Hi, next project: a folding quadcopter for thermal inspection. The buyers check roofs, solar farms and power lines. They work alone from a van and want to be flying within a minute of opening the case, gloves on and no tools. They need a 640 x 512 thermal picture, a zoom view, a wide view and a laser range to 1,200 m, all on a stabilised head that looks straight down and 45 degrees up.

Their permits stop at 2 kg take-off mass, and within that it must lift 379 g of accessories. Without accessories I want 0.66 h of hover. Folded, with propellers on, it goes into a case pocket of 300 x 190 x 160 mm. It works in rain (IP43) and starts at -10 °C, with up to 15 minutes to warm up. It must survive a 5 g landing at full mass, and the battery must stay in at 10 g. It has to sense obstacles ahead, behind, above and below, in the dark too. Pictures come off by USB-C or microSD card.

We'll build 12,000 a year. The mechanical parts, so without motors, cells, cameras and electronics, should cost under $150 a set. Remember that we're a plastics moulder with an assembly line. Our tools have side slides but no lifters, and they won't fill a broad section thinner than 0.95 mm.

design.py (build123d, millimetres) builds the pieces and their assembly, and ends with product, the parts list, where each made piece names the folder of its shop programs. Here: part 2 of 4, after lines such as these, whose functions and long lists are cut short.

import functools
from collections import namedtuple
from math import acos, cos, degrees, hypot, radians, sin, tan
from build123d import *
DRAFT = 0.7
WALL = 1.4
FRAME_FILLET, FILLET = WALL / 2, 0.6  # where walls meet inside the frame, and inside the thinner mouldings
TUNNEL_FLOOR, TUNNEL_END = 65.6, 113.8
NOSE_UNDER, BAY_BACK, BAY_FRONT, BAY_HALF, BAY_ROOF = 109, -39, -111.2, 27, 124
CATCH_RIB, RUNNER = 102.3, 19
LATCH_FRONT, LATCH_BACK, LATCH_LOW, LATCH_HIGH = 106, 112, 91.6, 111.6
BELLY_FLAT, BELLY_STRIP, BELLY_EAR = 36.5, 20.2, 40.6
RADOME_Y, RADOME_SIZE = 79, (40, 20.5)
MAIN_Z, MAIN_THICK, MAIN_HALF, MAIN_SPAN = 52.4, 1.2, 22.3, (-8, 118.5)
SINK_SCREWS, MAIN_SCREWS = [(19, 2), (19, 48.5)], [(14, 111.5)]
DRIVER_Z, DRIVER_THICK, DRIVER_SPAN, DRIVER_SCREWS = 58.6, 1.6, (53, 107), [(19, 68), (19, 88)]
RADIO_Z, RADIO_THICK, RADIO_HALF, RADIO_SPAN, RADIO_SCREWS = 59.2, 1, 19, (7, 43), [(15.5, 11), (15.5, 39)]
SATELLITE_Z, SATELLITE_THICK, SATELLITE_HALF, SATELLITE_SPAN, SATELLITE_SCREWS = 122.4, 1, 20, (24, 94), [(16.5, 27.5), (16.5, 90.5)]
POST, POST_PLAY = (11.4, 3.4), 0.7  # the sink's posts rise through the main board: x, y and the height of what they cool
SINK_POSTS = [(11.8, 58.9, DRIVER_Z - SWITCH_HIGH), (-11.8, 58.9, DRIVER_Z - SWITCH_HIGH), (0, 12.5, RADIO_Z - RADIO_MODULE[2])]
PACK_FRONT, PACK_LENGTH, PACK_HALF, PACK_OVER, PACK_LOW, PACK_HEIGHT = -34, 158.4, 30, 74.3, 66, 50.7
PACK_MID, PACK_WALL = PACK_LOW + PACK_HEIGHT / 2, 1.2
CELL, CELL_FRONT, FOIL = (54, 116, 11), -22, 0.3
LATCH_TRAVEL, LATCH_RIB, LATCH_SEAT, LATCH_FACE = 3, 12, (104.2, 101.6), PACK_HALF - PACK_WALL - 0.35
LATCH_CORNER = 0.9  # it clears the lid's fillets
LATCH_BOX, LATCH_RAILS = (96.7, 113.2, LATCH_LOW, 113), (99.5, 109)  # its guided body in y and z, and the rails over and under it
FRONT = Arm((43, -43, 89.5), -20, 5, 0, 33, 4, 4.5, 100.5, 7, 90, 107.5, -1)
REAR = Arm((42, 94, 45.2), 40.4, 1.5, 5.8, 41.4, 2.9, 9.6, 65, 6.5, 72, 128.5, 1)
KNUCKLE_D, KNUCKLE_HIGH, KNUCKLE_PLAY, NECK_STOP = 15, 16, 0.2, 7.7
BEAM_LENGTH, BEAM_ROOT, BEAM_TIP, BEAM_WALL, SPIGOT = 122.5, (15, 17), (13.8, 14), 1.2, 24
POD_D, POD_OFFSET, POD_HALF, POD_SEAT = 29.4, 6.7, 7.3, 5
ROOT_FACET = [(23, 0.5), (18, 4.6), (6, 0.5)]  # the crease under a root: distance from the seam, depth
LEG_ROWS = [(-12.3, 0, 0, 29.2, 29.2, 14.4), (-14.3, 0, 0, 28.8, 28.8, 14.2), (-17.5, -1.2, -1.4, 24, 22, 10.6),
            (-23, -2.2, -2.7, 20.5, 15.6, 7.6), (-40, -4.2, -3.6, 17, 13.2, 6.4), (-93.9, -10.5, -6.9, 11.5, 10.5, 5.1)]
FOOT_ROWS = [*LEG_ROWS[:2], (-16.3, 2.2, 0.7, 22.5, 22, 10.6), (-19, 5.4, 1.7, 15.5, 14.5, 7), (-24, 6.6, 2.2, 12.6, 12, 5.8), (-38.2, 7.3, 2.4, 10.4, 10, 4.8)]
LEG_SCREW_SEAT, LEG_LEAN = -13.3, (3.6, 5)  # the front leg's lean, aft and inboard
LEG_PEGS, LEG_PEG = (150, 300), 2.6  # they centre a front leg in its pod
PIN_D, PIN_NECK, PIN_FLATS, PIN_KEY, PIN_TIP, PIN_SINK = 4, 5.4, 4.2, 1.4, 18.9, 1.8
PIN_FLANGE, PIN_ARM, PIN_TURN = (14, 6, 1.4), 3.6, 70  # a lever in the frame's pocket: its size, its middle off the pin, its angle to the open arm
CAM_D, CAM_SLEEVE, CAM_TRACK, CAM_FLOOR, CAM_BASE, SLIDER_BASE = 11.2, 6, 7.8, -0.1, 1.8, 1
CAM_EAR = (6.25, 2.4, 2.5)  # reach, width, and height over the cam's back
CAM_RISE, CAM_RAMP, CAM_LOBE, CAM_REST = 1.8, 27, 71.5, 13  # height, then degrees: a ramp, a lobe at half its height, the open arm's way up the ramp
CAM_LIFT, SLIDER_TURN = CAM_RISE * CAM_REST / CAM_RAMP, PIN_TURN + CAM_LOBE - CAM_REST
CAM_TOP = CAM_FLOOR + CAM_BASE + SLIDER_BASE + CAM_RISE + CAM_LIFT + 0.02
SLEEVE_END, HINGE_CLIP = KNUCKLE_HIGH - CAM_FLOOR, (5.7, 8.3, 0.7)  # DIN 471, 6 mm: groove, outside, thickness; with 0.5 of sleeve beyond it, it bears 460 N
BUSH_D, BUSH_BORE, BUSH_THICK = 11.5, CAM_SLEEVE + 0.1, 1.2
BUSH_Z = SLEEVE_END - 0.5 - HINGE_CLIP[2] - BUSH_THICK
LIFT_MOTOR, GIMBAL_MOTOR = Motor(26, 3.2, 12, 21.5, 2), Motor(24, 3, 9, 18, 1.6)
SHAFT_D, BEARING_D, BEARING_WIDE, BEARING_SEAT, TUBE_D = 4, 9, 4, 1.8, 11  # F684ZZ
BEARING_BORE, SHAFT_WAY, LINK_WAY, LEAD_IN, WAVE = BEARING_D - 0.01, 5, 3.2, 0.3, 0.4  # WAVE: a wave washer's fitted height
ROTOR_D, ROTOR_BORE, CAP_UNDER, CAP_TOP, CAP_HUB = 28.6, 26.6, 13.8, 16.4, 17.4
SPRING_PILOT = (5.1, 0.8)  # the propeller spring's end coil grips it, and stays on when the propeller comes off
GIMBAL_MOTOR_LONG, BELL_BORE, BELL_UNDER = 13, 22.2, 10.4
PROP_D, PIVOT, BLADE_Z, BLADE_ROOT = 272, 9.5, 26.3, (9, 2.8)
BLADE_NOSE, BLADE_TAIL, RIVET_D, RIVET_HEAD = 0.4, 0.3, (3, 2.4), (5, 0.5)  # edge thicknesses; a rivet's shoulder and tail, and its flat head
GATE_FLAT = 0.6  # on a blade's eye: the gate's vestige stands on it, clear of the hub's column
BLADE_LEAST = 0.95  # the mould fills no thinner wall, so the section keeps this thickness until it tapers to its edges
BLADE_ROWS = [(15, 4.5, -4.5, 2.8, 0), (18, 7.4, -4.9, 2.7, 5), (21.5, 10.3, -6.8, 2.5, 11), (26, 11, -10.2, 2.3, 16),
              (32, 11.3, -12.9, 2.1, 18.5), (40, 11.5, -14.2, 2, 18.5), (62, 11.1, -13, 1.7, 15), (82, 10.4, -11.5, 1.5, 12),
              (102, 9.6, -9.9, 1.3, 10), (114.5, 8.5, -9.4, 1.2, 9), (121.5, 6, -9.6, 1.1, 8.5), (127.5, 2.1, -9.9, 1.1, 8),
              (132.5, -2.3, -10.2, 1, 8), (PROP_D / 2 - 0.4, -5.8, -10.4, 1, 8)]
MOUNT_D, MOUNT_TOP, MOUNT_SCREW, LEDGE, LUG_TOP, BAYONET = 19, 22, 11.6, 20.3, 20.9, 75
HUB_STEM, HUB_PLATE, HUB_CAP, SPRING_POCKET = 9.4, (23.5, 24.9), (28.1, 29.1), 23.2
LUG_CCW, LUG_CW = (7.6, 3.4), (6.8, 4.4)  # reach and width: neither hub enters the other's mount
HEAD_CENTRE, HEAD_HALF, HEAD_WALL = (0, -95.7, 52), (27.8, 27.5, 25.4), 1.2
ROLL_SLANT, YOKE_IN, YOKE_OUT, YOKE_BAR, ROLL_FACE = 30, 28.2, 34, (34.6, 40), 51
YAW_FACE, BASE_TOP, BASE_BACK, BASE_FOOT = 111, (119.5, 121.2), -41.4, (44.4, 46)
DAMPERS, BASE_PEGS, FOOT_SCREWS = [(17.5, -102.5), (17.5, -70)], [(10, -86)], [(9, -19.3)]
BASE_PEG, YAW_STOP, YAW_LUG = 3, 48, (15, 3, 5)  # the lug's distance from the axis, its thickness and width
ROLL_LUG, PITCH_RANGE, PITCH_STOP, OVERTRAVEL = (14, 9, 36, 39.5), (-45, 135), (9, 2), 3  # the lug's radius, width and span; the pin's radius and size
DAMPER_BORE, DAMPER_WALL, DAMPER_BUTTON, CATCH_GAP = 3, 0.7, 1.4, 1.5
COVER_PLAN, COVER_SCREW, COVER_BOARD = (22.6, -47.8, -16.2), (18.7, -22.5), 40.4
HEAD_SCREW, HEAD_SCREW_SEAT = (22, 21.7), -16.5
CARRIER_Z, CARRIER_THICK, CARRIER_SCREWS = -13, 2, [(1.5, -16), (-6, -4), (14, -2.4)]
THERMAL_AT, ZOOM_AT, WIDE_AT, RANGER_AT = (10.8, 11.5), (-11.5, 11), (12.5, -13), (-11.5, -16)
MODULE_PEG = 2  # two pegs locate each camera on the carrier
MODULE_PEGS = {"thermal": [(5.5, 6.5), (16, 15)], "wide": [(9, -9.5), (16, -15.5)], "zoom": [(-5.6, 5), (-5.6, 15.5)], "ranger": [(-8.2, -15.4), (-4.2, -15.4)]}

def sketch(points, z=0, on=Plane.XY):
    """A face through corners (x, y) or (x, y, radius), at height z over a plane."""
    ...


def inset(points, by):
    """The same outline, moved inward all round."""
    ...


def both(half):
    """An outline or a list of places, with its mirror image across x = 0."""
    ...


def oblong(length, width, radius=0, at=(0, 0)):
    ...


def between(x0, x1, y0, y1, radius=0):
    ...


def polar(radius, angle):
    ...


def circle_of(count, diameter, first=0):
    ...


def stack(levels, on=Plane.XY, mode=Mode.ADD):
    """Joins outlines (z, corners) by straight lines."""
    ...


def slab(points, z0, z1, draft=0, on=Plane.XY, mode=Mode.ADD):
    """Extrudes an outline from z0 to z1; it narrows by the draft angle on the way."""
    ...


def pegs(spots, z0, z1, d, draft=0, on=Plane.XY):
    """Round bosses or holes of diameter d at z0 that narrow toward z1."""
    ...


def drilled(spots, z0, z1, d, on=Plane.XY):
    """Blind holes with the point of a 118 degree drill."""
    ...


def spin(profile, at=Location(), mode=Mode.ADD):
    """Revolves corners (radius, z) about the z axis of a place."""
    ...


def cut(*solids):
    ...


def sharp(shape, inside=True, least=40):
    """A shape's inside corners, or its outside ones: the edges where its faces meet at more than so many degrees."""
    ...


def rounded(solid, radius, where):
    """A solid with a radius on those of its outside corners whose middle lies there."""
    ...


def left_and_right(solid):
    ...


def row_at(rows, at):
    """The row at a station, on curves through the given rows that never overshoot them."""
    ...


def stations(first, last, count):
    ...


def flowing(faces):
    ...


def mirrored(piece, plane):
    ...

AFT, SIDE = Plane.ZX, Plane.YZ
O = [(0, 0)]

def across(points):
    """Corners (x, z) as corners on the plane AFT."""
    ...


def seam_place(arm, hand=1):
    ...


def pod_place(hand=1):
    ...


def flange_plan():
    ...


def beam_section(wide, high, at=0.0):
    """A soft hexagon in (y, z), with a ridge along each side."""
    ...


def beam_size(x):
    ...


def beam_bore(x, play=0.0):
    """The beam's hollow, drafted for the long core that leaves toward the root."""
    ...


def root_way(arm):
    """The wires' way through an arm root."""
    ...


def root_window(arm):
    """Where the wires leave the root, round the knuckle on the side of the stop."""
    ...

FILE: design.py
def arm_root(arm):
    r, half = KNUCKLE_D / 2, KNUCKLE_HIGH / 2
    seam = Plane(seam_place(arm) * Location(SIDE))
    on_seam = lambda points, x: seam_place(arm) * sketch(points, x, SIDE)
    neck = lambda x, y0, y1, high: Pos(0, 0, half) * sketch(beam_section(y1 - y0, high, (y0 + y1) / 2), x, SIDE)
    with BuildPart() as root:
        spin([(0, 0), (r - 0.15, 0), (r, half), (r - 0.15, KNUCKLE_HIGH), (0, KNUCKLE_HIGH)])
        loft([neck(1.5, -r + 0.9, arm.offset + NECK_STOP, KNUCKLE_HIGH - 0.4), neck(13, arm.offset - r, arm.offset + NECK_STOP, KNUCKLE_HIGH - 0.4),
              on_seam(beam_section(*BEAM_ROOT), 0)], ruled=True)
        stack([(0, beam_bore(0, 0.05)), (SPIGOT, beam_bore(SPIGOT, 0.05))], seam)
        # Flat pads over and under the wires' window stand on the frame's stop
        pad = between(1.5, 11, arm.offset + 2, arm.offset + NECK_STOP + 0.04)
        stack([(0.8, inset(pad, 0.07)), (half, pad), (KNUCKLE_HIGH - 0.8, inset(pad, 0.07))])
        facet = lambda x, deep: sketch([(arm.offset - 7 + 1.7 * deep, -1.6), (arm.offset - 9, deep + 2), (arm.offset - 12, -4)], arm.seam - x, SIDE)
        loft([facet(*row) for row in ROOT_FACET], ruled=True, mode=Mode.SUBTRACT)
        cut(root_way(arm), root_window(arm))
        # The cartridge's seat, with four grooves for the sliding cam's ears
        cut(pegs(O, LEAD_IN, KNUCKLE_HIGH + 1, CAM_D + 0.12, -0.55), pegs(O, LEAD_IN, -0.1, CAM_D + 0.12, -40))
        for turn in (0, 90):
            slab(oblong(2 * CAM_EAR[0] + 0.06, CAM_EAR[1] + 0.04), CAM_BASE + 0.4, KNUCKLE_HIGH + 1, -0.55, Plane(Rot(0, 0, SLIDER_TURN + turn)), Mode.SUBTRACT)
    return root.part


def make_front_root_right():
    return arm_root(FRONT)


def make_front_root_left():
    return mirrored(arm_root(FRONT), Plane.XZ)


def make_rear_root_left():
    return arm_root(REAR)


def make_rear_root_right():
    return mirrored(arm_root(REAR), Plane.XZ)


def motor_screws(arm):
    return circle_of(3, LIFT_MOTOR.circle, arm.screw)


def leg_screws(arm):
    """The motor screws that also pass through the leg; the front leg hides the other two."""
    return motor_screws(arm)[:1 if arm is FRONT else 3]


def wire_hole(arm):
    return polar(9.9, arm.screw + 180)


def aerial_at(arm):
    """The face of the tab that the antenna is bonded to: x, and the middle in y."""
    return (-3.6, -5.4) if arm is FRONT else (6.8, 2.2)


def beam_hollow(start=-1.0, play=0.0):
    hollow = stack([(x, beam_bore(x, play)) for x in (start, BEAM_LENGTH - 5)], SIDE, Mode.PRIVATE)
    pod = Plane(pod_place())
    return hollow.cut(*pegs(O, -20, 5, POD_D - 3.6, on=pod), *pegs(O, -1.5, 5, POD_D - 0.6, on=pod))


def lens_notch():
    return between(9, 20, -6.6, 6.6)


def arm_beam(arm):
    pod, r, flare = Plane(pod_place()), POD_D / 2, BEAM_LENGTH - 29
    low, high = -POD_HALF - POD_SEAT, POD_HALF - POD_SEAT
    widen = [(flare + x, more) for x, more in ((0, 0), (4, 0.3), (8, 1.4), (12, 3.6), (16, 7.3), (19.5, 10.6))]
    with BuildPart() as beam:
        stack([(x, beam_section(*beam_size(x))) for x in (0, flare)], SIDE)
        grown = lambda x, more: [(y + more * (y > 0), *rest) for y, *rest in beam_section(*beam_size(x))]
        add(flowing([sketch(grown(x, more), x, SIDE) for x, more in widen]))
        spin([(0, low), (r - 0.1, low), (r + 0.1, -POD_SEAT), (r - 0.2, high, 0.6), (0, high)], pod_place())
        out = -beam_size(arm.bumper)[0] / 2
        bumper = [(arm.bumper - 6, out + 1), (arm.bumper - 4.4, out - arm.reach, 1.5), (arm.bumper + 4.4, out - arm.reach, 1.5), (arm.bumper + 6, out + 1)]
        slab(bumper, -1.4, 1.4)
        cut(beam_hollow(), pegs(O, high + 1, 0, LIFT_MOTOR.base + 0.4, on=pod), pegs(O, low - 1, -1.5, POD_D - 2.6, DRAFT, pod))
        slab(lens_notch(), low - 1, -2.4, DRAFT, pod, Mode.SUBTRACT)
        # Under the motor's seat
        for k, spot in enumerate(leg_screws(arm)):
            turn = 180 if k == 1 else arm.screw + 120 * k
            slab([(3.3, -2.1), (3.3, 2.1), (-2.1, 2.1, 2), (-2.1, -2.1, 2)], low, -1, -0.6, Plane(pod_place() * Pos(*spot) * Rot(0, 0, turn)))
        x, y = aerial_at(arm)
        slab(between(x - 1.2, x, y - 2.5, y + 2.5), -1, -4.5, on=pod)
        cut(pegs(motor_screws(arm), 1, low - 1, 2.2, -0.6, pod), pegs([wire_hole(arm)], -2, 1, 4.4, on=pod))
    return beam.part


def make_front_beam_right():
    return arm_beam(FRONT)


def make_front_beam_left():
    return mirrored(arm_beam(FRONT), Plane.XZ)


def make_rear_beam_left():
    return arm_beam(REAR)


def make_rear_beam_right():
    return mirrored(arm_beam(REAR), Plane.XZ)


@functools.cache
def leg_body(arm, wall=0.0):
    """A pod's lower cap, drawn out into the leg; with a wall, the room inside it."""
    rows = LEG_ROWS if arm is FRONT else FOOT_ROWS
    steps = [hypot(b[0] - a[0], (b[4] - a[4]) / 2) for a, b in zip(rows, rows[1:])]
    run = [(sum(steps[:k]), *row) for k, row in enumerate(rows)]
    faces = []
    for s in stations(0, 1, 26):
        _, z, x, y, long, wide, r = row_at(run, sum(steps) * s ** 1.5)
        faces.append(sketch(inset(oblong(long, wide, min(r, wide / 2 - 0.15), (x, y)), wall), z + 0.9 * wall))
    return flowing(faces)


def leg_axis(arm, hand=1):
    """A leg's own coordinates in the motor's: z runs along the leg, the way it leaves its mould."""
    return Rot(-hand * LEG_LEAN[0], LEG_LEAN[1], 0) if arm is FRONT else Location()


def arm_leg(arm):
    top, spots, own = LEG_ROWS[0][0], leg_screws(arm), leg_axis(arm).inverse()
    flare, on = 6.8 if arm is FRONT else 0, Plane(own)
    with BuildPart() as leg:
        add(own * leg_body(arm))
        cut(own * leg_body(arm, 1.2))
        add([boss & own * leg_body(arm, 0.6) for boss in pegs(spots, top, top - 6, 6.2 - flare / 10, -flare, on)])
        if arm is FRONT:
            spots_ = [polar((POD_D - 2.6 - LEG_PEG) / 2 - 0.1, angle) for angle in LEG_PEGS]
            add([root & own * leg_body(arm, 0.6) for root in pegs(spots_, top, top - 6, LEG_PEG, -flare, on)] + pegs(spots_, top, top + 2.5, LEG_PEG, flare, on))
        cut(pegs(spots, LEG_SCREW_SEAT, top - 14, 4.2, -flare, on), pegs(spots, top + 0.2, top - 3, 2.3, -flare, on))
    return leg.part


def make_front_leg_right():
    return arm_leg(FRONT)


def make_front_leg_left():
    return mirrored(arm_leg(FRONT), Plane.XZ)


def make_rear_foot_left():
    return arm_leg(REAR)


def make_rear_foot_right():
    return mirrored(arm_leg(REAR), Plane.XZ)


def make_arm_lens():
    """In the motor's coordinates; the light board lies on its back."""
    with BuildPart() as lens:
        slab(between(-6.4, 6.4, -12.2, -2.5, 1.2), 11.4, 18, 0.6, SIDE)
        add(pegs([(2, 0)], -14, 0, 29.6), mode=Mode.INTERSECT)
        slab(between(-5, 5, -10.8, -3.9, 1), 11, 14, 2, SIDE, Mode.SUBTRACT)
    return lens.part


def make_hinge_pin():
    """Its flats key the turning cam, its flange lies in the frame's pocket. It goes in with the arm half folded, where the cams give no torque"""
    r, key = PIN_D / 2, CAM_FLOOR + PIN_KEY - 0.1
    with BuildPart() as pin:
        spin([(0, -PIN_SINK), (PIN_NECK / 2, -PIN_SINK), (PIN_NECK / 2, key - LEAD_IN), (PIN_NECK / 2 - LEAD_IN, key), (r, key), (r, PIN_TIP - LEAD_IN), (r - LEAD_IN, PIN_TIP), (0, PIN_TIP)])
        for side in (1, -1):
            slab(between(-3, 3, side * PIN_FLATS / 2, side * 3), CAM_FLOOR - 0.1, key + 1, mode=Mode.SUBTRACT)
        slab(flange_plan(), -PIN_SINK - PIN_FLANGE[2], -PIN_SINK)
    return pin.part


def cam_lobes(base, bore):
    """Two lobes with helical ramps on both sides, standing on a base of that height."""
    def lobe(z, half):
        return sketch([polar(2, -half), polar(12, -half), polar(12, 0), polar(12, half), polar(2, half), polar(1.9, 0)], z)
    levels = [lobe(base + CAM_RISE * k / 3, CAM_LOBE / 2 + CAM_RAMP * (0.5 - k / 3)) for k in range(4)]
    ring = pegs(O, 0, 5, CAM_D)[0] - pegs(O, -1, 6, bore)[0]
    return [Rot(0, 0, turn) * (flowing(levels) & ring) for turn in (0, 180)]


def make_turning_cam():
    """The pin turns it in the knuckle. Its sleeve carries the sliding cam, spring, bush and clip, so that the spring's force stays in the cartridge"""
    r, end, groove = CAM_SLEEVE / 2, SLEEVE_END - CAM_FLOOR, BUSH_Z + BUSH_THICK - CAM_FLOOR - 0.05
    with BuildPart() as cam:
        spin([(0, 0), (CAM_D / 2 - LEAD_IN, 0), (CAM_D / 2, LEAD_IN), (CAM_D / 2, CAM_BASE), (r, CAM_BASE), (r, groove), (HINGE_CLIP[0] / 2, groove),
              (HINGE_CLIP[0] / 2, end - 0.5), (r, end - 0.5), (r, end), (0, end)])
        add(cam_lobes(CAM_BASE, CAM_SLEEVE - 0.5))
        cut(pegs(O, -1, end + 1, PIN_D + 0.05), pegs(O, -1, PIN_KEY, PIN_NECK + 0.06)[0] & Solid.make_box(8, PIN_FLATS + 0.05, 4, Plane((-4, -(PIN_FLATS + 0.05) / 2, -2))))
    return cam.part


def make_sliding_cam():
    """Its four ears slide in the knuckle's grooves, and stand round the spring"""
    reach, wide, high = CAM_EAR
    with BuildPart() as cam:
        for turn in (0, 90):
            slab(oblong(2 * reach, wide, 0.2), -high, SLIDER_BASE, on=Plane(Rot(0, 0, turn)))
        cut(pegs(O, 0, -high - 1, CAM_D - 0.1))
        Cylinder(CAM_D / 2, SLIDER_BASE, align=(Align.CENTER, Align.CENTER, Align.MIN))
        add(cam_lobes(SLIDER_BASE, CAM_TRACK))
        cut(pegs(O, -4, 6, CAM_SLEEVE + 0.1))
    return cam.part


def make_hinge_bush():
    """It seats the spring, and is the knuckle's upper bearing on the cam's sleeve"""
    return tube(BUSH_D, BUSH_BORE, 0, BUSH_THICK)


Coil = namedtuple("Coil", "wire outer coils free fitted")
HINGE_SPRING = Coil(1.7, 10.9, 2, 10.7, BUSH_Z - CAM_TOP)  # 55 N/mm: 130 N open, 181 N and 865 MPa on the crest
PROPELLER_SPRING = Coil(0.8, 6.6, 3, 8, SPRING_POCKET - CAP_HUB)
LATCH_SPRING = Coil(0.5, 5, 8, 19, 14)


def tube(outer, bore, z0, z1):
    with BuildPart() as part:
        spin(between(bore / 2, outer / 2, z0, z1))
    return part.part


def coil(spring):
    return tube(spring.outer, spring.outer - 2 * spring.wire, 0, spring.fitted)


def make_hinge_spring():
    return coil(HINGE_SPRING)


def make_propeller_spring():
    return coil(PROPELLER_SPRING)


def make_latch_spring():
    return coil(LATCH_SPRING)


# ---------------------------------------------------------------- motors, their insides

def base_profile(motor):
    """Radius and z of a motor's base: flange, stator seat and bearing tube."""
    r, seat, step = motor.base / 2, BEARING_SEAT + 1, motor.flange + 1.4
    return [(7, 0), (r - 0.3, 0), (r, 0.3), (r, motor.flange), (6.2, motor.flange), (6.2, step), (TUBE_D / 2, step), (TUBE_D / 2, motor.tube - 0.3),
            (TUBE_D / 2 - 0.3, motor.tube), (BEARING_BORE / 2 + LEAD_IN, motor.tube), (BEARING_BORE / 2, motor.tube - LEAD_IN), (BEARING_BORE / 2, seat + LEAD_IN),
            (BEARING_BORE / 2 + LEAD_IN, seat), (5.3, seat), (5.3, BEARING_SEAT), (7, BEARING_SEAT)]


def lead_hole(motor):
    return (polar(9.9, 180), 3.6) if motor is LIFT_MOTOR else (polar(9.2, 180), 2.5)


def motor_base(motor):
    with BuildPart() as base:
        spin(base_profile(motor))
        with Locations((0, 0, motor.flange)), PolarLocations(motor.circle / 2, 3):
            Hole(motor.thread / 2)
        with Locations((*lead_hole(motor)[0], motor.flange)):
            Hole(lead_hole(motor)[1] / 2)
    return base.part


def make_motor_base():
    return motor_base(LIFT_MOTOR)


def make_gimbal_motor_base():
    return motor_base(GIMBAL_MOTOR)


CAP_PROFILE = [(SHAFT_D / 2, CAP_UNDER), (ROTOR_BORE / 2 - 0.33, CAP_UNDER), (ROTOR_BORE / 2 - 0.03, CAP_UNDER + 0.3),
               (ROTOR_BORE / 2 - 0.03, 15), (ROTOR_D / 2, 15), (ROTOR_D / 2, CAP_TOP - 0.7), (ROTOR_D / 2 - 0.7, CAP_TOP), (3.4, CAP_TOP), (3.4, CAP_HUB),
               (SPRING_PILOT[0] / 2, CAP_HUB), (SPRING_PILOT[0] / 2, CAP_HUB + SPRING_PILOT[1]), (SHAFT_D / 2, CAP_HUB + SPRING_PILOT[1])]
CAP_VENTS, CAP_VENT_D = [polar(11, a) for a in (-40, 0, 40, 140, 180, 220)], 3.5
MOUNT_SCREWS = circle_of(2, 2 * MOUNT_SCREW, 90)


def make_rotor_cap():
    with BuildPart() as cap:
        spin(CAP_PROFILE)
        cut(pegs(CAP_VENTS, 12, 18, CAP_VENT_D), pegs(MOUNT_SCREWS, 12, 18, 2))
    return cap.part


BELL_PROFILE = [(SHAFT_D / 2, BELL_UNDER), (BELL_BORE / 2, BELL_UNDER), (BELL_BORE / 2, GIMBAL_MOTOR.flange + 0.4), (GIMBAL_MOTOR.base / 2, GIMBAL_MOTOR.flange + 0.4),
                (GIMBAL_MOTOR.base / 2, GIMBAL_MOTOR_LONG - 0.3), (GIMBAL_MOTOR.base / 2 - 0.3, GIMBAL_MOTOR_LONG), (SHAFT_D / 2, GIMBAL_MOTOR_LONG)]


def make_gimbal_bell():
    with BuildPart() as bell:
        spin(BELL_PROFILE)
        cut(pegs(circle_of(3, GIMBAL_MOTOR.circle), BELL_UNDER - 0.2, 14, GIMBAL_MOTOR.thread))
    return bell.part


# A collar lies on the upper bearing; under the lower one a wave washer on the clip preloads both with 10 N
CLIP_GROOVE, CLIP_D = (BEARING_SEAT - WAVE - 0.65, BEARING_SEAT - WAVE), 3.2  # DIN 6799
MOTOR_SHAFT_END, SHAFT_BORE = 27.2, 2.5
RUNNING, PRESSED = SHAFT_D / 2, SHAFT_D / 2 + 0.015
CLIP_END = [(RUNNING - 0.2, 0), (RUNNING, 0.2), (RUNNING, CLIP_GROOVE[0]), (CLIP_D / 2, CLIP_GROOVE[0]), (CLIP_D / 2, CLIP_GROOVE[1]), (RUNNING, CLIP_GROOVE[1])]
MOTOR_SHAFT = [(0, 0), *CLIP_END, (RUNNING, LIFT_MOTOR.tube + 1), (2.7, LIFT_MOTOR.tube + 1), (2.7, CAP_UNDER), (PRESSED, CAP_UNDER), (PRESSED, CAP_HUB),
               (RUNNING - 0.02, CAP_HUB + 0.4), (RUNNING - 0.02, MOTOR_SHAFT_END - LEAD_IN), (RUNNING - 0.02 - LEAD_IN, MOTOR_SHAFT_END), (0, MOTOR_SHAFT_END)]
GIMBAL_SHAFT = [(SHAFT_BORE / 2, 0), *CLIP_END, (RUNNING, GIMBAL_MOTOR.tube + 1), (2.7, GIMBAL_MOTOR.tube + 1), (2.7, BELL_UNDER), (PRESSED, BELL_UNDER),
                (PRESSED, GIMBAL_MOTOR_LONG - 0.3), (PRESSED - 0.2, GIMBAL_MOTOR_LONG), (SHAFT_BORE / 2, GIMBAL_MOTOR_LONG)]


def make_motor_shaft():
    with BuildPart() as shaft:
        spin(MOTOR_SHAFT)
    return shaft.part


def make_gimbal_shaft():
    with BuildPart() as shaft:
        spin(GIMBAL_SHAFT)
    return shaft.part


# ---------------------------------------------------------------- propellers, drawn for counter-clockwise

def aerofoil(r, lead, trail, thick, angle):
    """The blade's section at a radius, from the trailing edge: its upper and its lower side as points."""
    blend = min(1, (r - BLADE_ROWS[0][0]) / 9)
    sides = []
    for side in (1, -1):
        points = []
        for t in (0, 0.03, 0.12, 0.25, 0.41, 0.59, 0.75, 0.88, 0.97, 1):
            y = trail + (lead - trail) * t
            edge, form = BLADE_TAIL + (BLADE_NOSE - BLADE_TAIL) * t, sin(radians(180 * t ** 1.6)) ** 0.55 if 0 < t < 1 else 0
            half = max(thick + blend * (edge - thick) * (1 - form), BLADE_LEAST if form else 0) / 2
            camber = blend * 0.14 * (lead - trail) * t * (1 - t)
            points.append(Vector(r - PIVOT, y, y * tan(radians(angle)) + camber + side * half))
        sides.append(points)
    return sides


def blade_stations():
    first, last = BLADE_ROWS[0][0], BLADE_ROWS[-1][0]
    return [row_at(BLADE_ROWS, first + (last - first) * (t - 0.1 * sin(radians(360 * t)))) for t in stations(0, 1, 26)]


def make_blade_ccw():
    """Around its pivot, x along the blade."""
    wide, thick = BLADE_ROOT
    sections = []
    for row in blade_stations():
        upper, lower = aerofoil(*row)
        edges = [Edge.make_spline(side, parameters=list(range(len(side)))) for side in (upper, lower)]
        sections.append(Face(Wire([edges[0], Edge.make_line(upper[-1], lower[-1]), edges[1], Edge.make_line(lower[0], upper[0])])))
    with BuildPart() as blade:
        loft(sections)
        neck = BLADE_ROWS[0][0] - PIVOT
        slab([(neck, -wide / 2), (neck, wide / 2), (-wide / 2, wide / 2, wide / 2), (-wide / 2, -wide / 2, wide / 2)], -thick / 2, thick / 2)
        slab(between(-wide, GATE_FLAT - wide / 2, -wide, wide), -thick, thick, mode=Mode.SUBTRACT)
        Hole(RIVET_D[0] / 2 + 0.05)
    return blade.part


def make_blade_cw():
    return mirrored(make_blade_ccw(), Plane.XZ)


def hub_plan():
    return oblong(2 * PIVOT + HUB_STEM, HUB_STEM, HUB_STEM / 2 - 0.1)


def propeller_hub(lug):
    """Its two lugs twist under the mount's ledge, in line with the blades to take their flapping; the blades fold until their necks meet the column."""
    reach, wide = lug
    with BuildPart() as hub:
        slab(hub_plan(), *HUB_PLATE)
        slab(oblong(HUB_STEM, HUB_STEM, 0.3), HUB_PLATE[0], HUB_CAP[0])
        add(pegs(O, HUB_PLATE[0] + 0.5, LUG_TOP - 1.6, HUB_STEM - 0.05, 0.6))
        slab(oblong(2 * reach, wide, 0.6), LUG_TOP - 1.6, LUG_TOP)
        cut(pegs(O, 18, SPRING_POCKET, 7, 0.6), pegs(O, 18, 30, SHAFT_D + 0.04), pegs(both([(PIVOT, 0)]), HUB_PLATE[0] - 1, 30, RIVET_D[0] + 0.04))
    return hub.part


def make_hub_ccw():
    return propeller_hub(LUG_CCW)


def make_hub_cw():
    return propeller_hub(LUG_CW)


HUB_CAP_HOLES = [(-PIVOT, 0, RIVET_D[1] + 0.1), (0, 0, 3), (PIVOT, 0, RIVET_D[1] + 0.1)]


def make_hub_plate():
    with BuildPart() as plate:
        slab(hub_plan(), *HUB_CAP)
        for x, y, d in HUB_CAP_HOLES:
            cut(pegs([(x, y)], 25, 30, d))
    return plate.part


def propeller_mount(lug):
    """Screwed to the rotor. The lugs come in through two gaps and rise into pockets; posts behind them take the drive."""
    reach, wide = lug
    with BuildPart() as mount:
        spin([(8, CAP_TOP), (MOUNT_D / 2, CAP_TOP), (MOUNT_D / 2 - 0.1, MOUNT_TOP, 0.6), (HUB_STEM / 2 + 0.05, MOUNT_TOP), (HUB_STEM / 2 + 0.05, LEDGE), (7.95, LEDGE)])
        for turn in (0, 180):
            on = Plane(Rot(0, 0, turn))
            slab([(-2.3, 8.6), (2.3, 8.6), (2.3, MOUNT_SCREW + 2.2, 2.2), (-2.3, MOUNT_SCREW + 2.2, 2.2)], CAP_TOP, CAP_TOP + 1.5, on=on)
            slab(between(wide / 2 + 0.1, wide / 2 + 1.7, 4.8, 7.6), LEDGE + 0.2, CAP_TOP + 1, on=Plane(Rot(0, 0, turn + 90)))
        slab(oblong(2 * reach + 0.4, wide + 0.2, 0.4), LEDGE - 0.05, LUG_TOP, mode=Mode.SUBTRACT)
        slab(oblong(2 * reach + 0.4, wide + 0.5, 0.4), LEDGE - 0.05, MOUNT_TOP + 1, on=Plane(Rot(0, 0, BAYONET)), mode=Mode.SUBTRACT)
        cut(pegs(MOUNT_SCREWS, 15, 20, 2.2))
    return mount.part


def make_mount_ccw():
    return propeller_mount(LUG_CCW)


def make_mount_cw():
    return mirrored(propeller_mount(LUG_CW), Plane.YZ)


# ---------------------------------------------------------------- gimbal

HEAD = Pos(HEAD_CENTRE) * Rot(90, 0, 0)  # z looks ahead, y is up
YOKE = Pos(HEAD_CENTRE) * Rot(ROLL_SLANT - 90, 0, 0)  # z runs aft along the roll axis, y is down
YAW_MOTOR = Pos(*HEAD_CENTRE[:2], YAW_FACE) * Rot(0, 0, -90) * Rot(180, 0, 0)
ROLL_MOTOR = YOKE * Pos(0, 0, ROLL_FACE) * Rot(0, 0, 90) * Rot(180, 0, 0)
PITCH_MOTOR = HEAD * Pos(-YOKE_IN, 0, 0) * Rot(0, 90, 0) * Rot(0, 0, 180)
YAW_ARM_TOP, YOKE_WEB = YAW_FACE - GIMBAL_MOTOR_LONG, 1.6
ROLL_BELL = ROLL_FACE - GIMBAL_MOTOR_LONG
CARRIER_LEFT, CARRIER_RIGHT, CARRIER_HALF = 26, GIMBAL_MOTOR_LONG - YOKE_IN, 20
STOP_PIN = HEAD * Rot(sum(PITCH_RANGE) / 2, 0, 0) * Pos(YOKE_IN - 1.6, 0, -PITCH_STOP[0]) * Rot(0, 90, 0)


def motor_holes(place, z0, z1, leads=False):
    """Through a link at a gimbal motor: three screws, the cable's way to the hollow shaft, and the motor's own leads."""
    on = Plane(place)
    holes = pegs(circle_of(3, GIMBAL_MOTOR.circle), z0, z1, 1.8, on=on) + pegs(O, z0, z1, SHAFT_WAY if leads else LINK_WAY, on=on)
    return holes + (pegs([lead_hole(GIMBAL_MOTOR)[0]], z0, z1, 2.5, on=on) if leads else [])


BASE_EDGE = [(-130, 30), (-46.4, 30), (-47.8, 100), (-56, 117.6, 6), (-130, 117.6)]
GRIP_GROOVES, GRIP_SPAN, GRIP_FLOOR = stations(-45.8, -43, 3), (66, 80), 25.3  # in each cheek of the base


def base_hood(wall=0.0):
    """The gimbal base's top and back with their side cheeks, or the room inside them."""
    return slab(inset(between(-26.2, 26.2, -110, BASE_BACK + 1.6, 2.5), wall), BASE_FOOT[0] - wall, BASE_TOP[1] - wall, 0.9, mode=Mode.PRIVATE)


@functools.cache
def gimbal_base_casting():
    """Two pegs locate it in the nose; it runs down the fuselage's front to a foot, whose two screws free the whole gimbal from below."""
    with BuildPart() as base:
        add(base_hood())
        slab(between(-COVER_PLAN[0], COVER_PLAN[0], BASE_BACK + 1, COVER_PLAN[2], 2.2), *BASE_FOOT)
        cut(base_hood(BASE_TOP[1] - BASE_TOP[0]))
        slab(BASE_EDGE, -30, 30, on=SIDE, mode=Mode.SUBTRACT)
        add(pegs(both(BASE_PEGS), BASE_TOP[1] - 0.5, BASE_TOP[1] + 2, 6, 4) + pegs(both([COVER_SCREW]), BASE_FOOT[0] + 0.5, COVER_BOARD + 1, 5, 4))
        add(pegs(both(BASE_PEGS), BASE_TOP[1] + 2, BAY_ROOF + WALL, BASE_PEG, 2))
        cut(pegs(both(DAMPERS), 117, 123, 4.6), pegs([HEAD_CENTRE[:2]], 117, 123, 9), pegs(both(FOOT_SCREWS), 43, 47, 2.6))
        slab(oblong(14, 4.4, 2, (0, -33.5)), 43, 47, mode=Mode.SUBTRACT)
        for y in GRIP_GROOVES:
            cut(left_and_right(slab(between(y - 0.35, y + 0.35, *GRIP_SPAN), GRIP_FLOOR, 27, -5, SIDE, Mode.PRIVATE).solid()))
    return base.part


def make_gimbal_base():
    with BuildPart() as base:
        add(gimbal_base_casting())
        cut(pegs(both([COVER_SCREW]), 40, 47, 1.6))
    return base.part

def cover_body(wall=0.0):
    half, front, back = COVER_PLAN
    side = [(front, BASE_FOOT[0] + wall * 2), (front + 0.2, BELLY_FLAT, 6), (back - 0.2, BELLY_FLAT, 0.8), (back, BASE_FOOT[0] + wall * 2)]
    with BuildPart() as body:
        slab(inset(between(-half, half, front - 1, back + 0.1, 2.2), wall), BASE_FOOT[0] + wall, BELLY_FLAT - 1, 1.5)
        slab(inset(side, wall), -30, 30, on=SIDE, mode=Mode.INTERSECT)
    return body.part


def make_connector_cover():
    spots = both([COVER_SCREW])
    with BuildPart() as cover:
        add(cover_body())
        cut(cover_body(1.1))
        add(pegs(spots, COVER_BOARD, BELLY_FLAT + 0.5, 5.6, -2))
        cut(pegs(spots, BELLY_FLAT - 1, BELLY_FLAT + 1.5, 4, 3), pegs(spots, 30, 45, 1.9))
    return cover.part


DAMPER_PLATE_PLAN, DAMPER_PLATE_THICK = between(-22.5, 22.5, -109, -65, 4), 1.5


def damper_plate_holes():
    spots = [(x, y, 4.6) for x, y in both(DAMPERS)] + [(*HEAD_CENTRE[:2], SHAFT_WAY)]
    local = [(*p, 1.8) for p in circle_of(3, GIMBAL_MOTOR.circle)] + [(*lead_hole(GIMBAL_MOTOR)[0], 2.5)]
    return spots + [(*tuple((YAW_MOTOR * Pos(x, y)).position)[:2], d) for x, y, d in local]


def yaw_window():
    """The yaw arm's lug swings in it; its ends keep the cables from winding up."""
    reach, thick, wide = YAW_LUG
    half, near, far = YAW_STOP + degrees(wide / 2 / (reach - thick / 2)), reach - thick / 2 - 0.6, reach + thick / 2 + 0.8
    bow = lambda r, way: [(*polar(r, 90 - way * half), 0.5), *((*polar(r / cos(radians(half / 4)), 90 + way * k * half / 4), r - 3) for k in (-3, -1, 1, 3)),
                          (*polar(r, 90 + way * half), 0.5)]
    return [(x, y + HEAD_CENTRE[1], r) for x, y, r in bow(far, 1) + bow(near, -1)]


def make_damper_plate():
    with BuildPart() as plate:
        slab(DAMPER_PLATE_PLAN, YAW_FACE, YAW_FACE + DAMPER_PLATE_THICK)
        for x, y, d in damper_plate_holes():
            cut(pegs([(x, y)], 100, 120, d))
        slab(yaw_window(), 100, 120, mode=Mode.SUBTRACT)
    return plate.part


DAMPER_TOP = BASE_TOP[1] - YAW_FACE + DAMPER_BUTTON


def make_damper():
    """A thin hollow ball with a button at each end; four tune the gimbal to about 23 Hz. z = 0 is the damper plate's underside"""
    low, high, top, bore = DAMPER_PLATE_THICK, BASE_TOP[0] - YAW_FACE, BASE_TOP[1] - YAW_FACE, DAMPER_BORE / 2
    middle, wall = (low + high) / 2, DAMPER_WALL
    with BuildPart() as damper:
        spin([(bore, -DAMPER_BUTTON), (2.4, -DAMPER_BUTTON), (3.1, -0.4), (3.1, 0), (2.3, 0), (2.3, low), (3.1, low), (5, middle, 3.6), (3.1, high), (2.3, high), (2.3, top),
              (3.1, top), (3.1, top + 0.4), (2.4, DAMPER_TOP), (bore, DAMPER_TOP), (bore, high - wall), (2.68, high - wall), (4.2, middle, 3.6 - wall), (2.68, low + wall), (bore, low + wall)])
    return damper.part


def make_catch_pin():
    """It hangs free through a damper, and with its washer catches the gimbal if the buttons pull out"""
    end = -DAMPER_BUTTON - CATCH_GAP - 1.3
    with BuildPart() as pin:
        spin([(0, end), (0.5, end), (0.8, end + 0.3), (0.8, DAMPER_TOP - 2.8), (DAMPER_BORE / 2 + 0.05, DAMPER_TOP - 2), (DAMPER_BORE / 2 + 0.05, DAMPER_TOP),
              (3.2, DAMPER_TOP), (3.2, DAMPER_TOP + 0.9), (0, DAMPER_TOP + 0.9)])
    return pin.part


def yaw_arm_profile():
    """The yaw arm from the side, (y, z): along the top and down the back to the roll motor's seat, then back along the inside."""
    at = lambda y, z: tuple((YOKE * Pos(0, y, z)).position)[1:]
    back, seat = ROLL_FACE + 1.8, ROLL_FACE
    knee = lambda z, height: at((at(0, z)[1] - height) / cos(radians(ROLL_SLANT)), z)
    top, under = YAW_ARM_TOP, YAW_ARM_TOP - 3.2
    return [(HEAD_CENTRE[1] - 14, top), (-76, top), (-70, top + 2.6), (*knee(back, top + 2.6), 3), at(14, back), at(14, seat),
            (*knee(seat, YAW_ARM_TOP + 0.4), 0.6), (-69, YAW_ARM_TOP + 0.4), (-76, under), (HEAD_CENTRE[1] - 14, under)]


@functools.cache
def yaw_arm_casting():
    r, y = GIMBAL_MOTOR.base / 2 + 0.4, HEAD_CENTRE[1]
    plan = both([(r, y - r, r - 0.1), (r, y + 4, 10), (8.5, y + 19, 14), (8.5, -66, 14), (r, -56, 8), (r, -38)])
    with BuildPart() as arm:
        slab(yaw_arm_profile(), -15, 15, on=SIDE)
        slab(inset(plan, -0.05), 103, 60, 0.6, mode=Mode.INTERSECT)
        slab(between(-15, 15, 0, 20), ROLL_FACE - 1, ROLL_FACE + 4, on=Plane(YOKE), mode=Mode.SUBTRACT)
        add(pegs(O, ROLL_FACE, ROLL_FACE + 1.8, 2 * r - 0.6, on=Plane(YOKE)))
        reach, thick, wide = YAW_LUG
        slab(oblong(wide, thick, 1, (0, y + reach)), YAW_FACE + DAMPER_PLATE_THICK, YAW_ARM_TOP - 0.5, -1.5)
        # The yoke's bar meets this lug just past each end of the roll
        reach, wide, *span = ROLL_LUG
        (y0, z0), (y1, _) = (tuple((YOKE * Pos(0, -reach, z)).position)[1:] for z in span)
        lug = slab(between(-wide / 2, wide / 2, y0, y1, 0.4), z0, YAW_ARM_TOP + 1, -1.2, mode=Mode.PRIVATE)
        add(lug - slab(between(-10, 10, -reach, 0), 30, 50, on=Plane(YOKE), mode=Mode.PRIVATE))
        cut(pegs(O, GIMBAL_MOTOR_LONG + 4, GIMBAL_MOTOR_LONG + YOKE_WEB, 21.8, 3, Plane(YAW_MOTOR)))
    return arm.part


def make_yaw_arm():
    with BuildPart() as arm:
        add(yaw_arm_casting())
        cut(motor_holes(YAW_MOTOR, GIMBAL_MOTOR_LONG - 1, GIMBAL_MOTOR_LONG + 3), motor_holes(ROLL_MOTOR, -3, 1, True))
    return arm.part


IN_YOKE = YOKE.inverse()
YOKE_DISC, YOKE_RECESS, IDLER_SEAT = 24.6, 21.8, 3
BAR_FRONT, BAR_BACK = YOKE_BAR
# A groove along the top takes the cables from the roll shaft to the pitch motor
YOKE_GROOVE = across([(-x, *rest) for x, *rest in (
    (YOKE_OUT - 1.9, 9.6), (YOKE_OUT - 2.6, BAR_BACK - 1.5, 10.4), (14.4, BAR_BACK - 1.5), (13, BAR_FRONT + 1.8), (9.6, BAR_FRONT + 1.8), (9.6, BAR_FRONT - 1),
    (13.4, BAR_FRONT - 1), (15, BAR_FRONT + 1.4), (YOKE_IN + 1.7, BAR_FRONT + 1.4, 8.4), (YOKE_IN + 1.8, 9.6))])


@functools.cache
def yoke_casting():
    """In its own coordinates: the pitch axis is x, the roll axis z. The discs' inner faces carry stock for milling."""
    front, back = YOKE_BAR
    plan = across(both([(YOKE_OUT - 0.4, 0), (YOKE_OUT - 1.4, back, 12)])[::-1] + both([(YOKE_IN + 0.3, 0), (YOKE_IN + 0.3, front, 7)]))
    with BuildPart() as yoke:
        stack([(-6, inset(plan, 0.25)), (0, plan), (6, inset(plan, 0.25))], AFT)
        for side in (1, -1):
            spin([(0, YOKE_IN + 0.2), (YOKE_DISC / 2, YOKE_IN + 0.2), (YOKE_DISC / 2, YOKE_OUT, 0.5), (0, YOKE_OUT)], Rot(0, 90 * side, 0))
        spin([(0, front - 0.1), (13.2, front - 0.1, 0.8), (13.4, back + 0.8), (0, back + 0.8)])
        for side in (1, -1):
            cut(pegs(O, side * (YOKE_OUT + 1), side * (YOKE_IN + YOKE_WEB), YOKE_RECESS + 0.4, 2, SIDE))
        add(pegs(O, YOKE_IN + 1, YOKE_IN + IDLER_SEAT, 8, 4, SIDE))
        cut(pegs(O, front - 1, ROLL_BELL - YOKE_WEB, YOKE_RECESS + 0.2, 2), pegs(O, back + 2, ROLL_BELL, GIMBAL_MOTOR.base + 0.5, 2))
        slab(YOKE_GROOVE, -0.2, -14, -1, AFT, Mode.SUBTRACT)
        for side in (1, -1):
            pad = slab([(-13, YOKE_IN + 0.5), (-13, YOKE_IN - 0.1), (0, YOKE_IN - 0.45), (13, YOKE_IN - 0.1), (13, YOKE_IN + 0.5)], -13, 13, on=Plane.YX, mode=Mode.PRIVATE)
            add((pad & pegs(O, 20, 30, YOKE_DISC - 0.5, on=SIDE)[0]).rotate(Axis.Z, 90 - 90 * side))
    return yoke.part


def make_yoke():
    with BuildPart() as yoke:
        add(yoke_casting())
        slab(between(-YOKE_IN, YOKE_IN, -15, 15), -15, 15, mode=Mode.SUBTRACT)
        cut(motor_holes(IN_YOKE * ROLL_MOTOR, GIMBAL_MOTOR_LONG - 1, GIMBAL_MOTOR_LONG + 3), motor_holes(IN_YOKE * PITCH_MOTOR, -3, 1, True))
        cut(pegs(O, YOKE_IN - 1, YOKE_OUT, SHAFT_D, on=SIDE), pegs(O, 0, 4, PITCH_STOP[1] - 0.02, on=Plane(IN_YOKE * STOP_PIN)))
    return yoke.part


def make_yoke_cap():
    """z = 0 is the yoke's outer face."""
    r = YOKE_RECESS / 2
    with BuildPart() as cap:
        spin([(0, 1), (r + 0.95, 0.95, 0.3), (r + 1, 0), (r + 0.08, 0), (r + 0.02, -1), (r - 1, -1), (r - 1.1, -0.1), (0, -0.1)])
    return cap.part


IDLER_PROFILE = [(0, -8.4), (1.7, -8.4), (RUNNING, -8.1), (RUNNING, -3.3), (PRESSED, -3), (PRESSED, 0), (2.9, 0), (2.9, 1), (0, 1)]


def make_idler_pin():
    with BuildPart() as pin:
        spin(IDLER_PROFILE)
    return pin.part


def head_plan(by=0.0):
    w, h, _ = HEAD_HALF
    half = [(w - 6, -h, 2.5), (w, 6 - h, 2.5), (w, h - 6, 2.5), (w - 6, h, 2.5)]
    return inset(both(half), by)


def head_body(way, wall=0.0):
    """The front (1) or rear (-1) half of the camera housing, or the room inside it."""
    long, (bevel, step) = HEAD_HALF[2], (6, 3.2) if way > 0 else (7.5, 4.6)
    levels = [(-wall, 0), (long - bevel - wall / 3, 0.4), (long - wall, 0.4 + step - 0.55 * wall)]
    round_ = lambda plan: [(x, y, 1.2 if wall else 2.4) for x, y, _ in plan]
    return stack([(way * z, round_(head_plan(by + wall))) for z, by in levels], mode=Mode.PRIVATE)


def head_screws():
    return [p[:2] for p in oblong(2 * HEAD_SCREW[0], 2 * HEAD_SCREW[1])]


def head_side_holes():
    """For the pitch motor, and for the idler with a sector whose ends meet the yoke's stop pin just past the range"""
    reach, d = PITCH_STOP
    y, z = polar(14, (PITCH_RANGE[1] - PITCH_RANGE[0]) / 2 - 90 + OVERTRAVEL + degrees(d / 2 / reach))
    sector = slab([(0, 0), (y, z), (14, -14), (-14, -14), (-y, z)], 25, 30, on=SIDE, mode=Mode.PRIVATE) & pegs(O, 25, 30, 2 * reach + d + 1.2, on=SIDE)[0]
    return pegs(O, -30, -20, GIMBAL_MOTOR.base + 0.8, on=SIDE) + [sector.solid() + pegs(O, 25, 30, 12, on=SIDE)[0]]


ZOOM_WINDOW, RANGER_WINDOW = (16, 19, 5), (15, 8.6, 4.2)
ZOOM_BODY, RANGER_BODY = [(-0.6, 2, 1), (-0.6, 24.2, 1), (-19, 24.2, 1), (-19, 12.6, 1), (-10.6, 12.6), (-10.6, 2, 1)], between(-19, -2, -24.2, -12.6, 1)


@functools.cache
def head_casting(way):
    long = HEAD_HALF[2]
    with BuildPart() as half:
        add(head_body(way))
        if way > 0:
            add(pegs([THERMAL_AT], long - 0.5, long + 2.6, 20.6, 4))
        else:
            for x in stations(-15, 15, 9):
                slab(oblong(1.6, 28, 0.7, (x, 0)), 0.1 - long, -long - 0.7, 10)
        cut(head_body(way, HEAD_WALL), head_side_holes())
        for reach, z in ((2.3, 0), (3.6, HEAD_SCREW_SEAT + 1.1))[:1 if way > 0 else 2]:
            x, y = (v - reach for v in HEAD_SCREW)
            post = slab([(x, y, reach), (32, y), (32, 32), (x, 32)], z, way * long, -1, mode=Mode.PRIVATE) & head_body(way, HEAD_WALL / 2)
            add(left_and_right(post) + left_and_right(post.mirror(Plane.XZ)))
        if way > 0:
            cut(pegs([THERMAL_AT], 20, 30, 17, 1), pegs([WIDE_AT], 20, 30, 12.4))
            slab(oblong(*ZOOM_WINDOW, ZOOM_AT), 20, 30, mode=Mode.SUBTRACT)
            slab(oblong(*RANGER_WINDOW, RANGER_AT), 20, 30, mode=Mode.SUBTRACT)
        else:
            add(pegs(CARRIER_SCREWS, CARRIER_Z - CARRIER_THICK, -long + 0.6, 4, -2))
            # Ribs on all four walls end in tongues that locate the front half
            w, h = (size - HEAD_WALL for size in HEAD_HALF[:2])
            for rib in (lambda to: between(12, 13.2, h - 1.3, h + to), lambda to: between(w - 1.3, w + to, 14.5, 15.7)):
                root = slab(rib(3), 0, -long, -1.5, mode=Mode.PRIVATE) & head_body(way, HEAD_WALL / 2)
                for solid in (root, slab(rib(-0.05), 0, 1.5, 4, mode=Mode.PRIVATE)):
                    add(left_and_right(solid) + left_and_right(solid.mirror(Plane.XZ)))
            cut(pegs(head_screws(), HEAD_SCREW_SEAT, -long - 1, 4.1, -2))
    return half.part


def make_head_front():
    with BuildPart() as half:
        add(head_casting(1))
        cut(drilled(head_screws(), -1, 6, 2))
    return half.part


def make_head_rear():
    with BuildPart() as half:
        add(head_casting(-1))
        cut(pegs(head_screws(), 1, HEAD_SCREW_SEAT - 1, 2.2), drilled(CARRIER_SCREWS, CARRIER_Z - 1, CARRIER_Z - 8, 1.6))
    return half.part


CARRIER_BEND, CARRIER_EARS, CARRIER_WAY = 2, (11.6, 6), (3, -3)
CARRIER_HOLES = [(*p, 1.8) for p in CARRIER_SCREWS] + [(*CARRIER_WAY, SHAFT_WAY)]
CARRIER_PEGS = [spot for pair in MODULE_PEGS.values() for spot in pair]


def carrier_base():
    x0, x1 = CARRIER_RIGHT + CARRIER_THICK + CARRIER_BEND, CARRIER_LEFT - CARRIER_THICK - CARRIER_BEND
    return [(x1, -CARRIER_HALF, 4), (x1, CARRIER_HALF, 4), (x0, CARRIER_HALF, 1.5), (x0, -CARRIER_HALF, 1.5)]


def make_carrier():
    """The cameras stand on its base; one ear is screwed to the pitch motor's bell, the other holds the idler bearing"""
    t, r, z = CARRIER_THICK, CARRIER_BEND, CARRIER_Z
    x0, x1 = CARRIER_RIGHT, CARRIER_LEFT
    with BuildPart() as carrier:
        slab(carrier_base(), z - t, z)
        for x, way, half in ((x0, 1, CARRIER_EARS[0]), (x1, -1, CARRIER_EARS[1])):
            bend = [(x, 0), (x, z - t, r + t), (x + way * (t + r + 1), z - t), (x + way * (t + r + 1), z), (x + way * t, z, r), (x + way * t, 0)]
            slab(across(bend), -half, half, on=AFT)
            add(pegs(O, x, x + way * t, 2 * half, on=SIDE))
        for x, y, d in CARRIER_HOLES:
            cut(pegs([(x, y)], z - 3, z + 1, d))
        cut(pegs(CARRIER_PEGS, z - 3, z + 1, MODULE_PEG))
        cut(motor_holes(HEAD.inverse() * PITCH_MOTOR, GIMBAL_MOTOR_LONG - 1, GIMBAL_MOTOR_LONG + t), pegs(O, x1 - t - 0.1, x1 + 1, BEARING_BORE, on=SIDE))
    return carrier.part


# ---------------------------------------------------------------- battery

PACK_END = PACK_FRONT + PACK_LENGTH
PLUG, BUTTON_D, PACK_BOARD_Y, PACK_BOARD = (28, 8), 8, -27.5, (56.4, 47, 1.2)


def pack_plan():
    """From above: the body that lies in the tunnel, and the bowed cap that closes it."""
    return both([(PACK_HALF, PACK_FRONT, 2.5), (PACK_HALF, TUNNEL_END + 0.1, FILLET), (33.8, TUNNEL_END + 0.1), (33.8, TUNNEL_END + 1.8, 0.8), (15.5, PACK_END, 54)])


def pack_inside(wall):
    return inset(both([(PACK_HALF, PACK_FRONT, 3), (PACK_HALF, TUNNEL_END + 3.8, 3), (15.5, PACK_END, 54)]), wall)


def pack_body(way, wall=0.0):
    plan = pack_inside(wall) if wall else pack_plan()
    high = PACK_HEIGHT / 2 - wall
    return stack([(PACK_MID - way * wall, plan), (PACK_MID + way * (high - 1), inset(plan, 0.3)), (PACK_MID + way * high, inset(plan, 0.9))], mode=Mode.PRIVATE)


def pack_room(way):
    """The room in the tray or the lid, rounded along its floor."""
    room = slab(pack_inside(PACK_WALL), PACK_MID - way * PACK_WALL, PACK_MID + way * (PACK_HEIGHT / 2 - PACK_WALL), DRAFT, mode=Mode.PRIVATE)
    return rounded(room, PACK_WALL, lambda p: way * (p.Z - PACK_MID) > PACK_HEIGHT / 2 - PACK_WALL - 0.1)


def latch_windows():
    spans = [(LATCH_FRONT - 0.15, LATCH_BACK + 0.15, LATCH_HIGH + 0.2), (CATCH_RIB - 4.2, CATCH_RIB + 0.05, 104.2)]
    return [[(y0 - 0.2, PACK_MID - 1), (y1 + 0.2, PACK_MID - 1), (y1, top), (y0, top)] for y0, y1, top in spans]


def pack_openings():
    """For the plug and the button."""
    plug = slab(across(oblong(PLUG[0] + 0.2, PLUG[1] + 0.2, 1, (0, PACK_MID))), PACK_FRONT - 1, PACK_FRONT + 3, on=AFT, mode=Mode.PRIVATE).solid()
    return [plug, *pegs([(PACK_MID, 0)], 121, 130, BUTTON_D + 0.2, on=AFT)]


def pack_half(way):
    floor = PACK_MID + way * (PACK_HEIGHT / 2 - PACK_WALL / 2)
    standing = lambda ribs, top=PACK_MID: [r for rib in ribs for r in left_and_right(slab(rib, top, floor, -0.55, mode=Mode.PRIVATE).solid())]
    front, back, _, top = LATCH_BOX
    with BuildPart() as half:
        add(pack_body(way))
        cut(pack_room(way))
        # A wall behind the cells, the latch springs' seats and the switch's shelf
        add(standing([between(8, 29.2, front - 1.6, front - 0.3), between(LATCH_RIB - 1.2, LATCH_RIB - 0.1, front - 1, back + 1), between(LATCH_RIB - 1.2, 29.2, back + 0.3, back + 1.4)]))
        slab(between(-5, 5, 114.7, 116), PACK_MID, floor, -0.55)
        # Each latch slides between two of those ribs, and between rails over and under it
        add(standing([between(LATCH_RIB - 0.6, 29.2, y, y + 1.2) for y in LATCH_RAILS], top + 0.15 if way > 0 else PACK_MID))
        fillet(sharp(half.part), FILLET)
        add(standing([between(26.4, 29.2, y, y + 1.2) for y in (PACK_BOARD_Y - 1.5, PACK_BOARD_Y + PACK_BOARD[2] + 0.3)]))  # slots for the board
        if way > 0:  # a tongue shuts the flank's slot behind each button
            add(left_and_right(slab(between(29.4, 33.7, LATCH_BACK + 0.55, TUNNEL_END + 0.6), PACK_MID, LATCH_HIGH + 0.3, 0.55, mode=Mode.PRIVATE).solid()))
            cut([w for window in latch_windows() for w in left_and_right(slab(window, 28, 31, on=SIDE, mode=Mode.PRIVATE).solid())])
        # The tray's ribs end in tongues that locate the lid for welding
        for y in (5, 45, 85) if way < 0 else ():
            add(standing([between(27.3, 29.2, y, y + 1.4)]))
            add(left_and_right(slab(between(27.3, 28.75, y, y + 1.4), PACK_MID, PACK_MID + 1.5, 5, mode=Mode.PRIVATE).solid()))
        cut(pack_openings())
    return half.part


def make_battery_tray():
    return pack_half(-1)


def make_battery_lid():
    return pack_half(1)


def make_latch_left():
    """Pressed in by its button, it draws its barb from behind the frame's rib. Its skirt guides it over 13 mm, and stops it on all four corners."""
    inner, back, end = LATCH_RIB + LATCH_SPRING.fitted, LATCH_FACE, LATCH_RIB + 0.11 + LATCH_TRAVEL
    with BuildPart() as latch:
        slab(between(*LATCH_BOX, 0.5), back, end, 0.55, SIDE)
        slab(between(end - 0.05, back + 0.05, LATCH_BOX[0] - 0.05, LATCH_BOX[1] + 0.05, LATCH_CORNER), 80, 120, mode=Mode.INTERSECT)
        slab(inset(between(*LATCH_BOX, 1.6), 1.5), inner, LATCH_RIB, -0.55, SIDE, Mode.SUBTRACT)
        slab(between(LATCH_FRONT, LATCH_BACK, LATCH_LOW, LATCH_HIGH, 1), back - 0.5, PACK_OVER / 2, 0.6, SIDE)
        slab([(back - 0.5, CATCH_RIB - 4), (PACK_HALF, CATCH_RIB - 4), (PACK_HALF + 1.9, CATCH_RIB - 1), (PACK_HALF + 1.9, CATCH_RIB - 0.1), (back - 0.5, CATCH_RIB - 0.1)], LATCH_LOW, 104)
        add(pegs([LATCH_SEAT], inner + 0.5, LATCH_RIB + LATCH_TRAVEL + 3, 3.8, 1, SIDE))
        slab(between(LATCH_FRONT + 1.6, LATCH_BACK - 1.6, LATCH_LOW + 1.8, LATCH_HIGH - 1.6, 0.6), inner - 0.1, PACK_OVER / 2 - 2, 0.8, SIDE, Mode.SUBTRACT)
    return latch.part


def make_latch_right():
    return mirrored(make_latch_left(), Plane.YZ)



def board(plan, thick, holes, d, windows):
    with BuildPart() as part:
        slab(plan, 0, thick)
        if holes:
            cut(pegs(holes, -1, thick + 1, d))
        for window in windows:
            slab(window, -1, thick + 1, mode=Mode.SUBTRACT)
    return part.part


Board = namedtuple("Board", "plan thick holes hole windows", defaults=((), 0, ()))
MAIN_BOARD = Board(both([(MAIN_HALF, MAIN_SPAN[0], 2), (MAIN_HALF, 113), (16.5, MAIN_SPAN[1])]), MAIN_THICK, both(SINK_SCREWS + MAIN_SCREWS), 2.2,
                   [inset(oblong(*POST, 0.6, (x, y)), -POST_PLAY) for x, y, _ in SINK_POSTS])
DRIVER_BOARD = Board(between(-MAIN_HALF, MAIN_HALF, *DRIVER_SPAN, 2), DRIVER_THICK, both(DRIVER_SCREWS), 2.2)
RADIO_BOARD = Board(between(-RADIO_HALF, RADIO_HALF, *RADIO_SPAN, 2), RADIO_THICK, both(RADIO_SCREWS), 2.2)
SATELLITE_BOARD = Board(between(-SATELLITE_HALF, SATELLITE_HALF, *SATELLITE_SPAN, 2), SATELLITE_THICK, both(SATELLITE_SCREWS), 2.2)
GIMBAL_BOARD = Board(between(-21.1, 21.1, -44.5, -18, 1.5), 1, both([COVER_SCREW]), 1.8)
CAMERA_BOARD = Board(oblong(40, 17, 1.5), 1)
BATTERY_BOARD = Board(oblong(*PACK_BOARD[:2], 2), PACK_BOARD[2])
LIGHT_BOARD, LAMP_BOARD = Board(oblong(11, 8, 1), 0.8), Board(oblong(12.4, 16, 1), 0.8)

# JST SH sockets, or low Hirose BM23 ones for a camera's flex: place, 1 on top or -1 underneath, and the way that the mouth looks (None: up from the board)
Socket = namedtuple("Socket", "x y side looks flex", defaults=(None, False))
UPRIGHT_HIGH, FLEX_HIGH, FRONT_ROW = 4.25, 1, -4.6
# What is plugged after the main board is in lies on its underside; the two leads on top are long enough to plug with the board outside the bay
MAIN_SOCKETS = {"supply": Socket(2, 49, 1, 90), "radio": Socket(-13, 104, 1, -90), "top": Socket(13.4, FRONT_ROW, -1, -90), "gimbal": Socket(0.8, FRONT_ROW, -1, -90),
                "battery data": Socket(-9.2, FRONT_ROW, -1, -90), "front fisheye": Socket(-17, FRONT_ROW, -1, flex=True), "rear fisheye": Socket(11, 101, -1, flex=True),
                "radar": Socket(0, RADOME_Y + 4, -1), "fan": Socket(17.5, 67, -1), "left lamp": Socket(9, 67, -1), "right lamp": Socket(-9, 67, -1)}
DRIVER_SOCKETS = {"main board": Socket(0, 93, -1, -90), "front left light": Socket(5.2, 76, 1, -90), "front right light": Socket(-5.2, 76, 1, -90),
                  "rear left light": Socket(18.4, 79, -1, 0), "rear right light": Socket(-18.4, 79, -1, 180)}
SATELLITE_SOCKETS = {"main board": Socket(6, 28, -1, -90)} | {name: Socket(x, y, 1, flex="eye" in name) for y, row in (
    (27.5, {7: "inertial unit", -7: "top radar"}), (35.5, {15.5: "front left eye", 7: "front radar", -7: "extension", -15.5: "front right eye"}),
    (44, {15.5: "rear left eye", 7: "rear radar", -7: "rear fisheye", -15.5: "rear right eye"}), (80.5, {15.5: "front fisheye", -15.5: "strobe"})) for x, name in row.items()}
GIMBAL_SOCKETS = {"main board": Socket(0, -33.5, 1), "yaw": Socket(-15.6, -40, 1, -90), "roll": Socket(-5.2, -40, 1, -90),
                  "pitch": Socket(5.2, -40, 1, -90), "camera": Socket(15.6, -40, 1, -90)}
CAMERA_SOCKETS = {name: Socket(x, y, 1, flex=True) for name, x, y in (("gimbal", -2, 5), ("thermal", 15, -2), ("zoom", -15, -2), ("wide", 8, 5), ("ranger", -12, 5))}
RADIO_SOCKET, AERIAL_SOCKETS = Socket(-3, 39, -1, 90), [(15, 18.5), (15, 31.5)]
# Plated holes: on the motor controller for the battery and for the front and rear motors' phases; on the battery board, as x and z
SUPPLY_PAD, PHASE_PADS = (2.5, 56), [[(x, 55.2) for x in (7.6, 11.8, 16)], [(20.1, y) for y in (104, 99.8, 95.6)]]
PACK_FLOOR = PACK_LOW + PACK_WALL
CELL_FLOORS = [PACK_FLOOR + k * CELL[2] + (k + 1) // 2 * FOIL for k in range(4)]  # a heater foil lies between each pair
CELL_TABS = [(side * 21, z + CELL[2] / 2) for z in CELL_FLOORS for side in (1, -1)]
PACK_ROW, PACK_PITCH, HEATER_PADS, SENSOR_PADS, BUTTON_PADS = 113, 2.2, (-11, -6.6), (-2.2, 2.2), 8.8  # the middle of each pair of holes, and of the button's four
TAB_SPACER, LIGHT_PADS, LAMP_PADS = (14.6, 3, 18), 2, (2, -6)


def make_main_board():
    return board(*MAIN_BOARD)


def make_motor_controller():
    return board(*DRIVER_BOARD)


def make_radio_board():
    return board(*RADIO_BOARD)
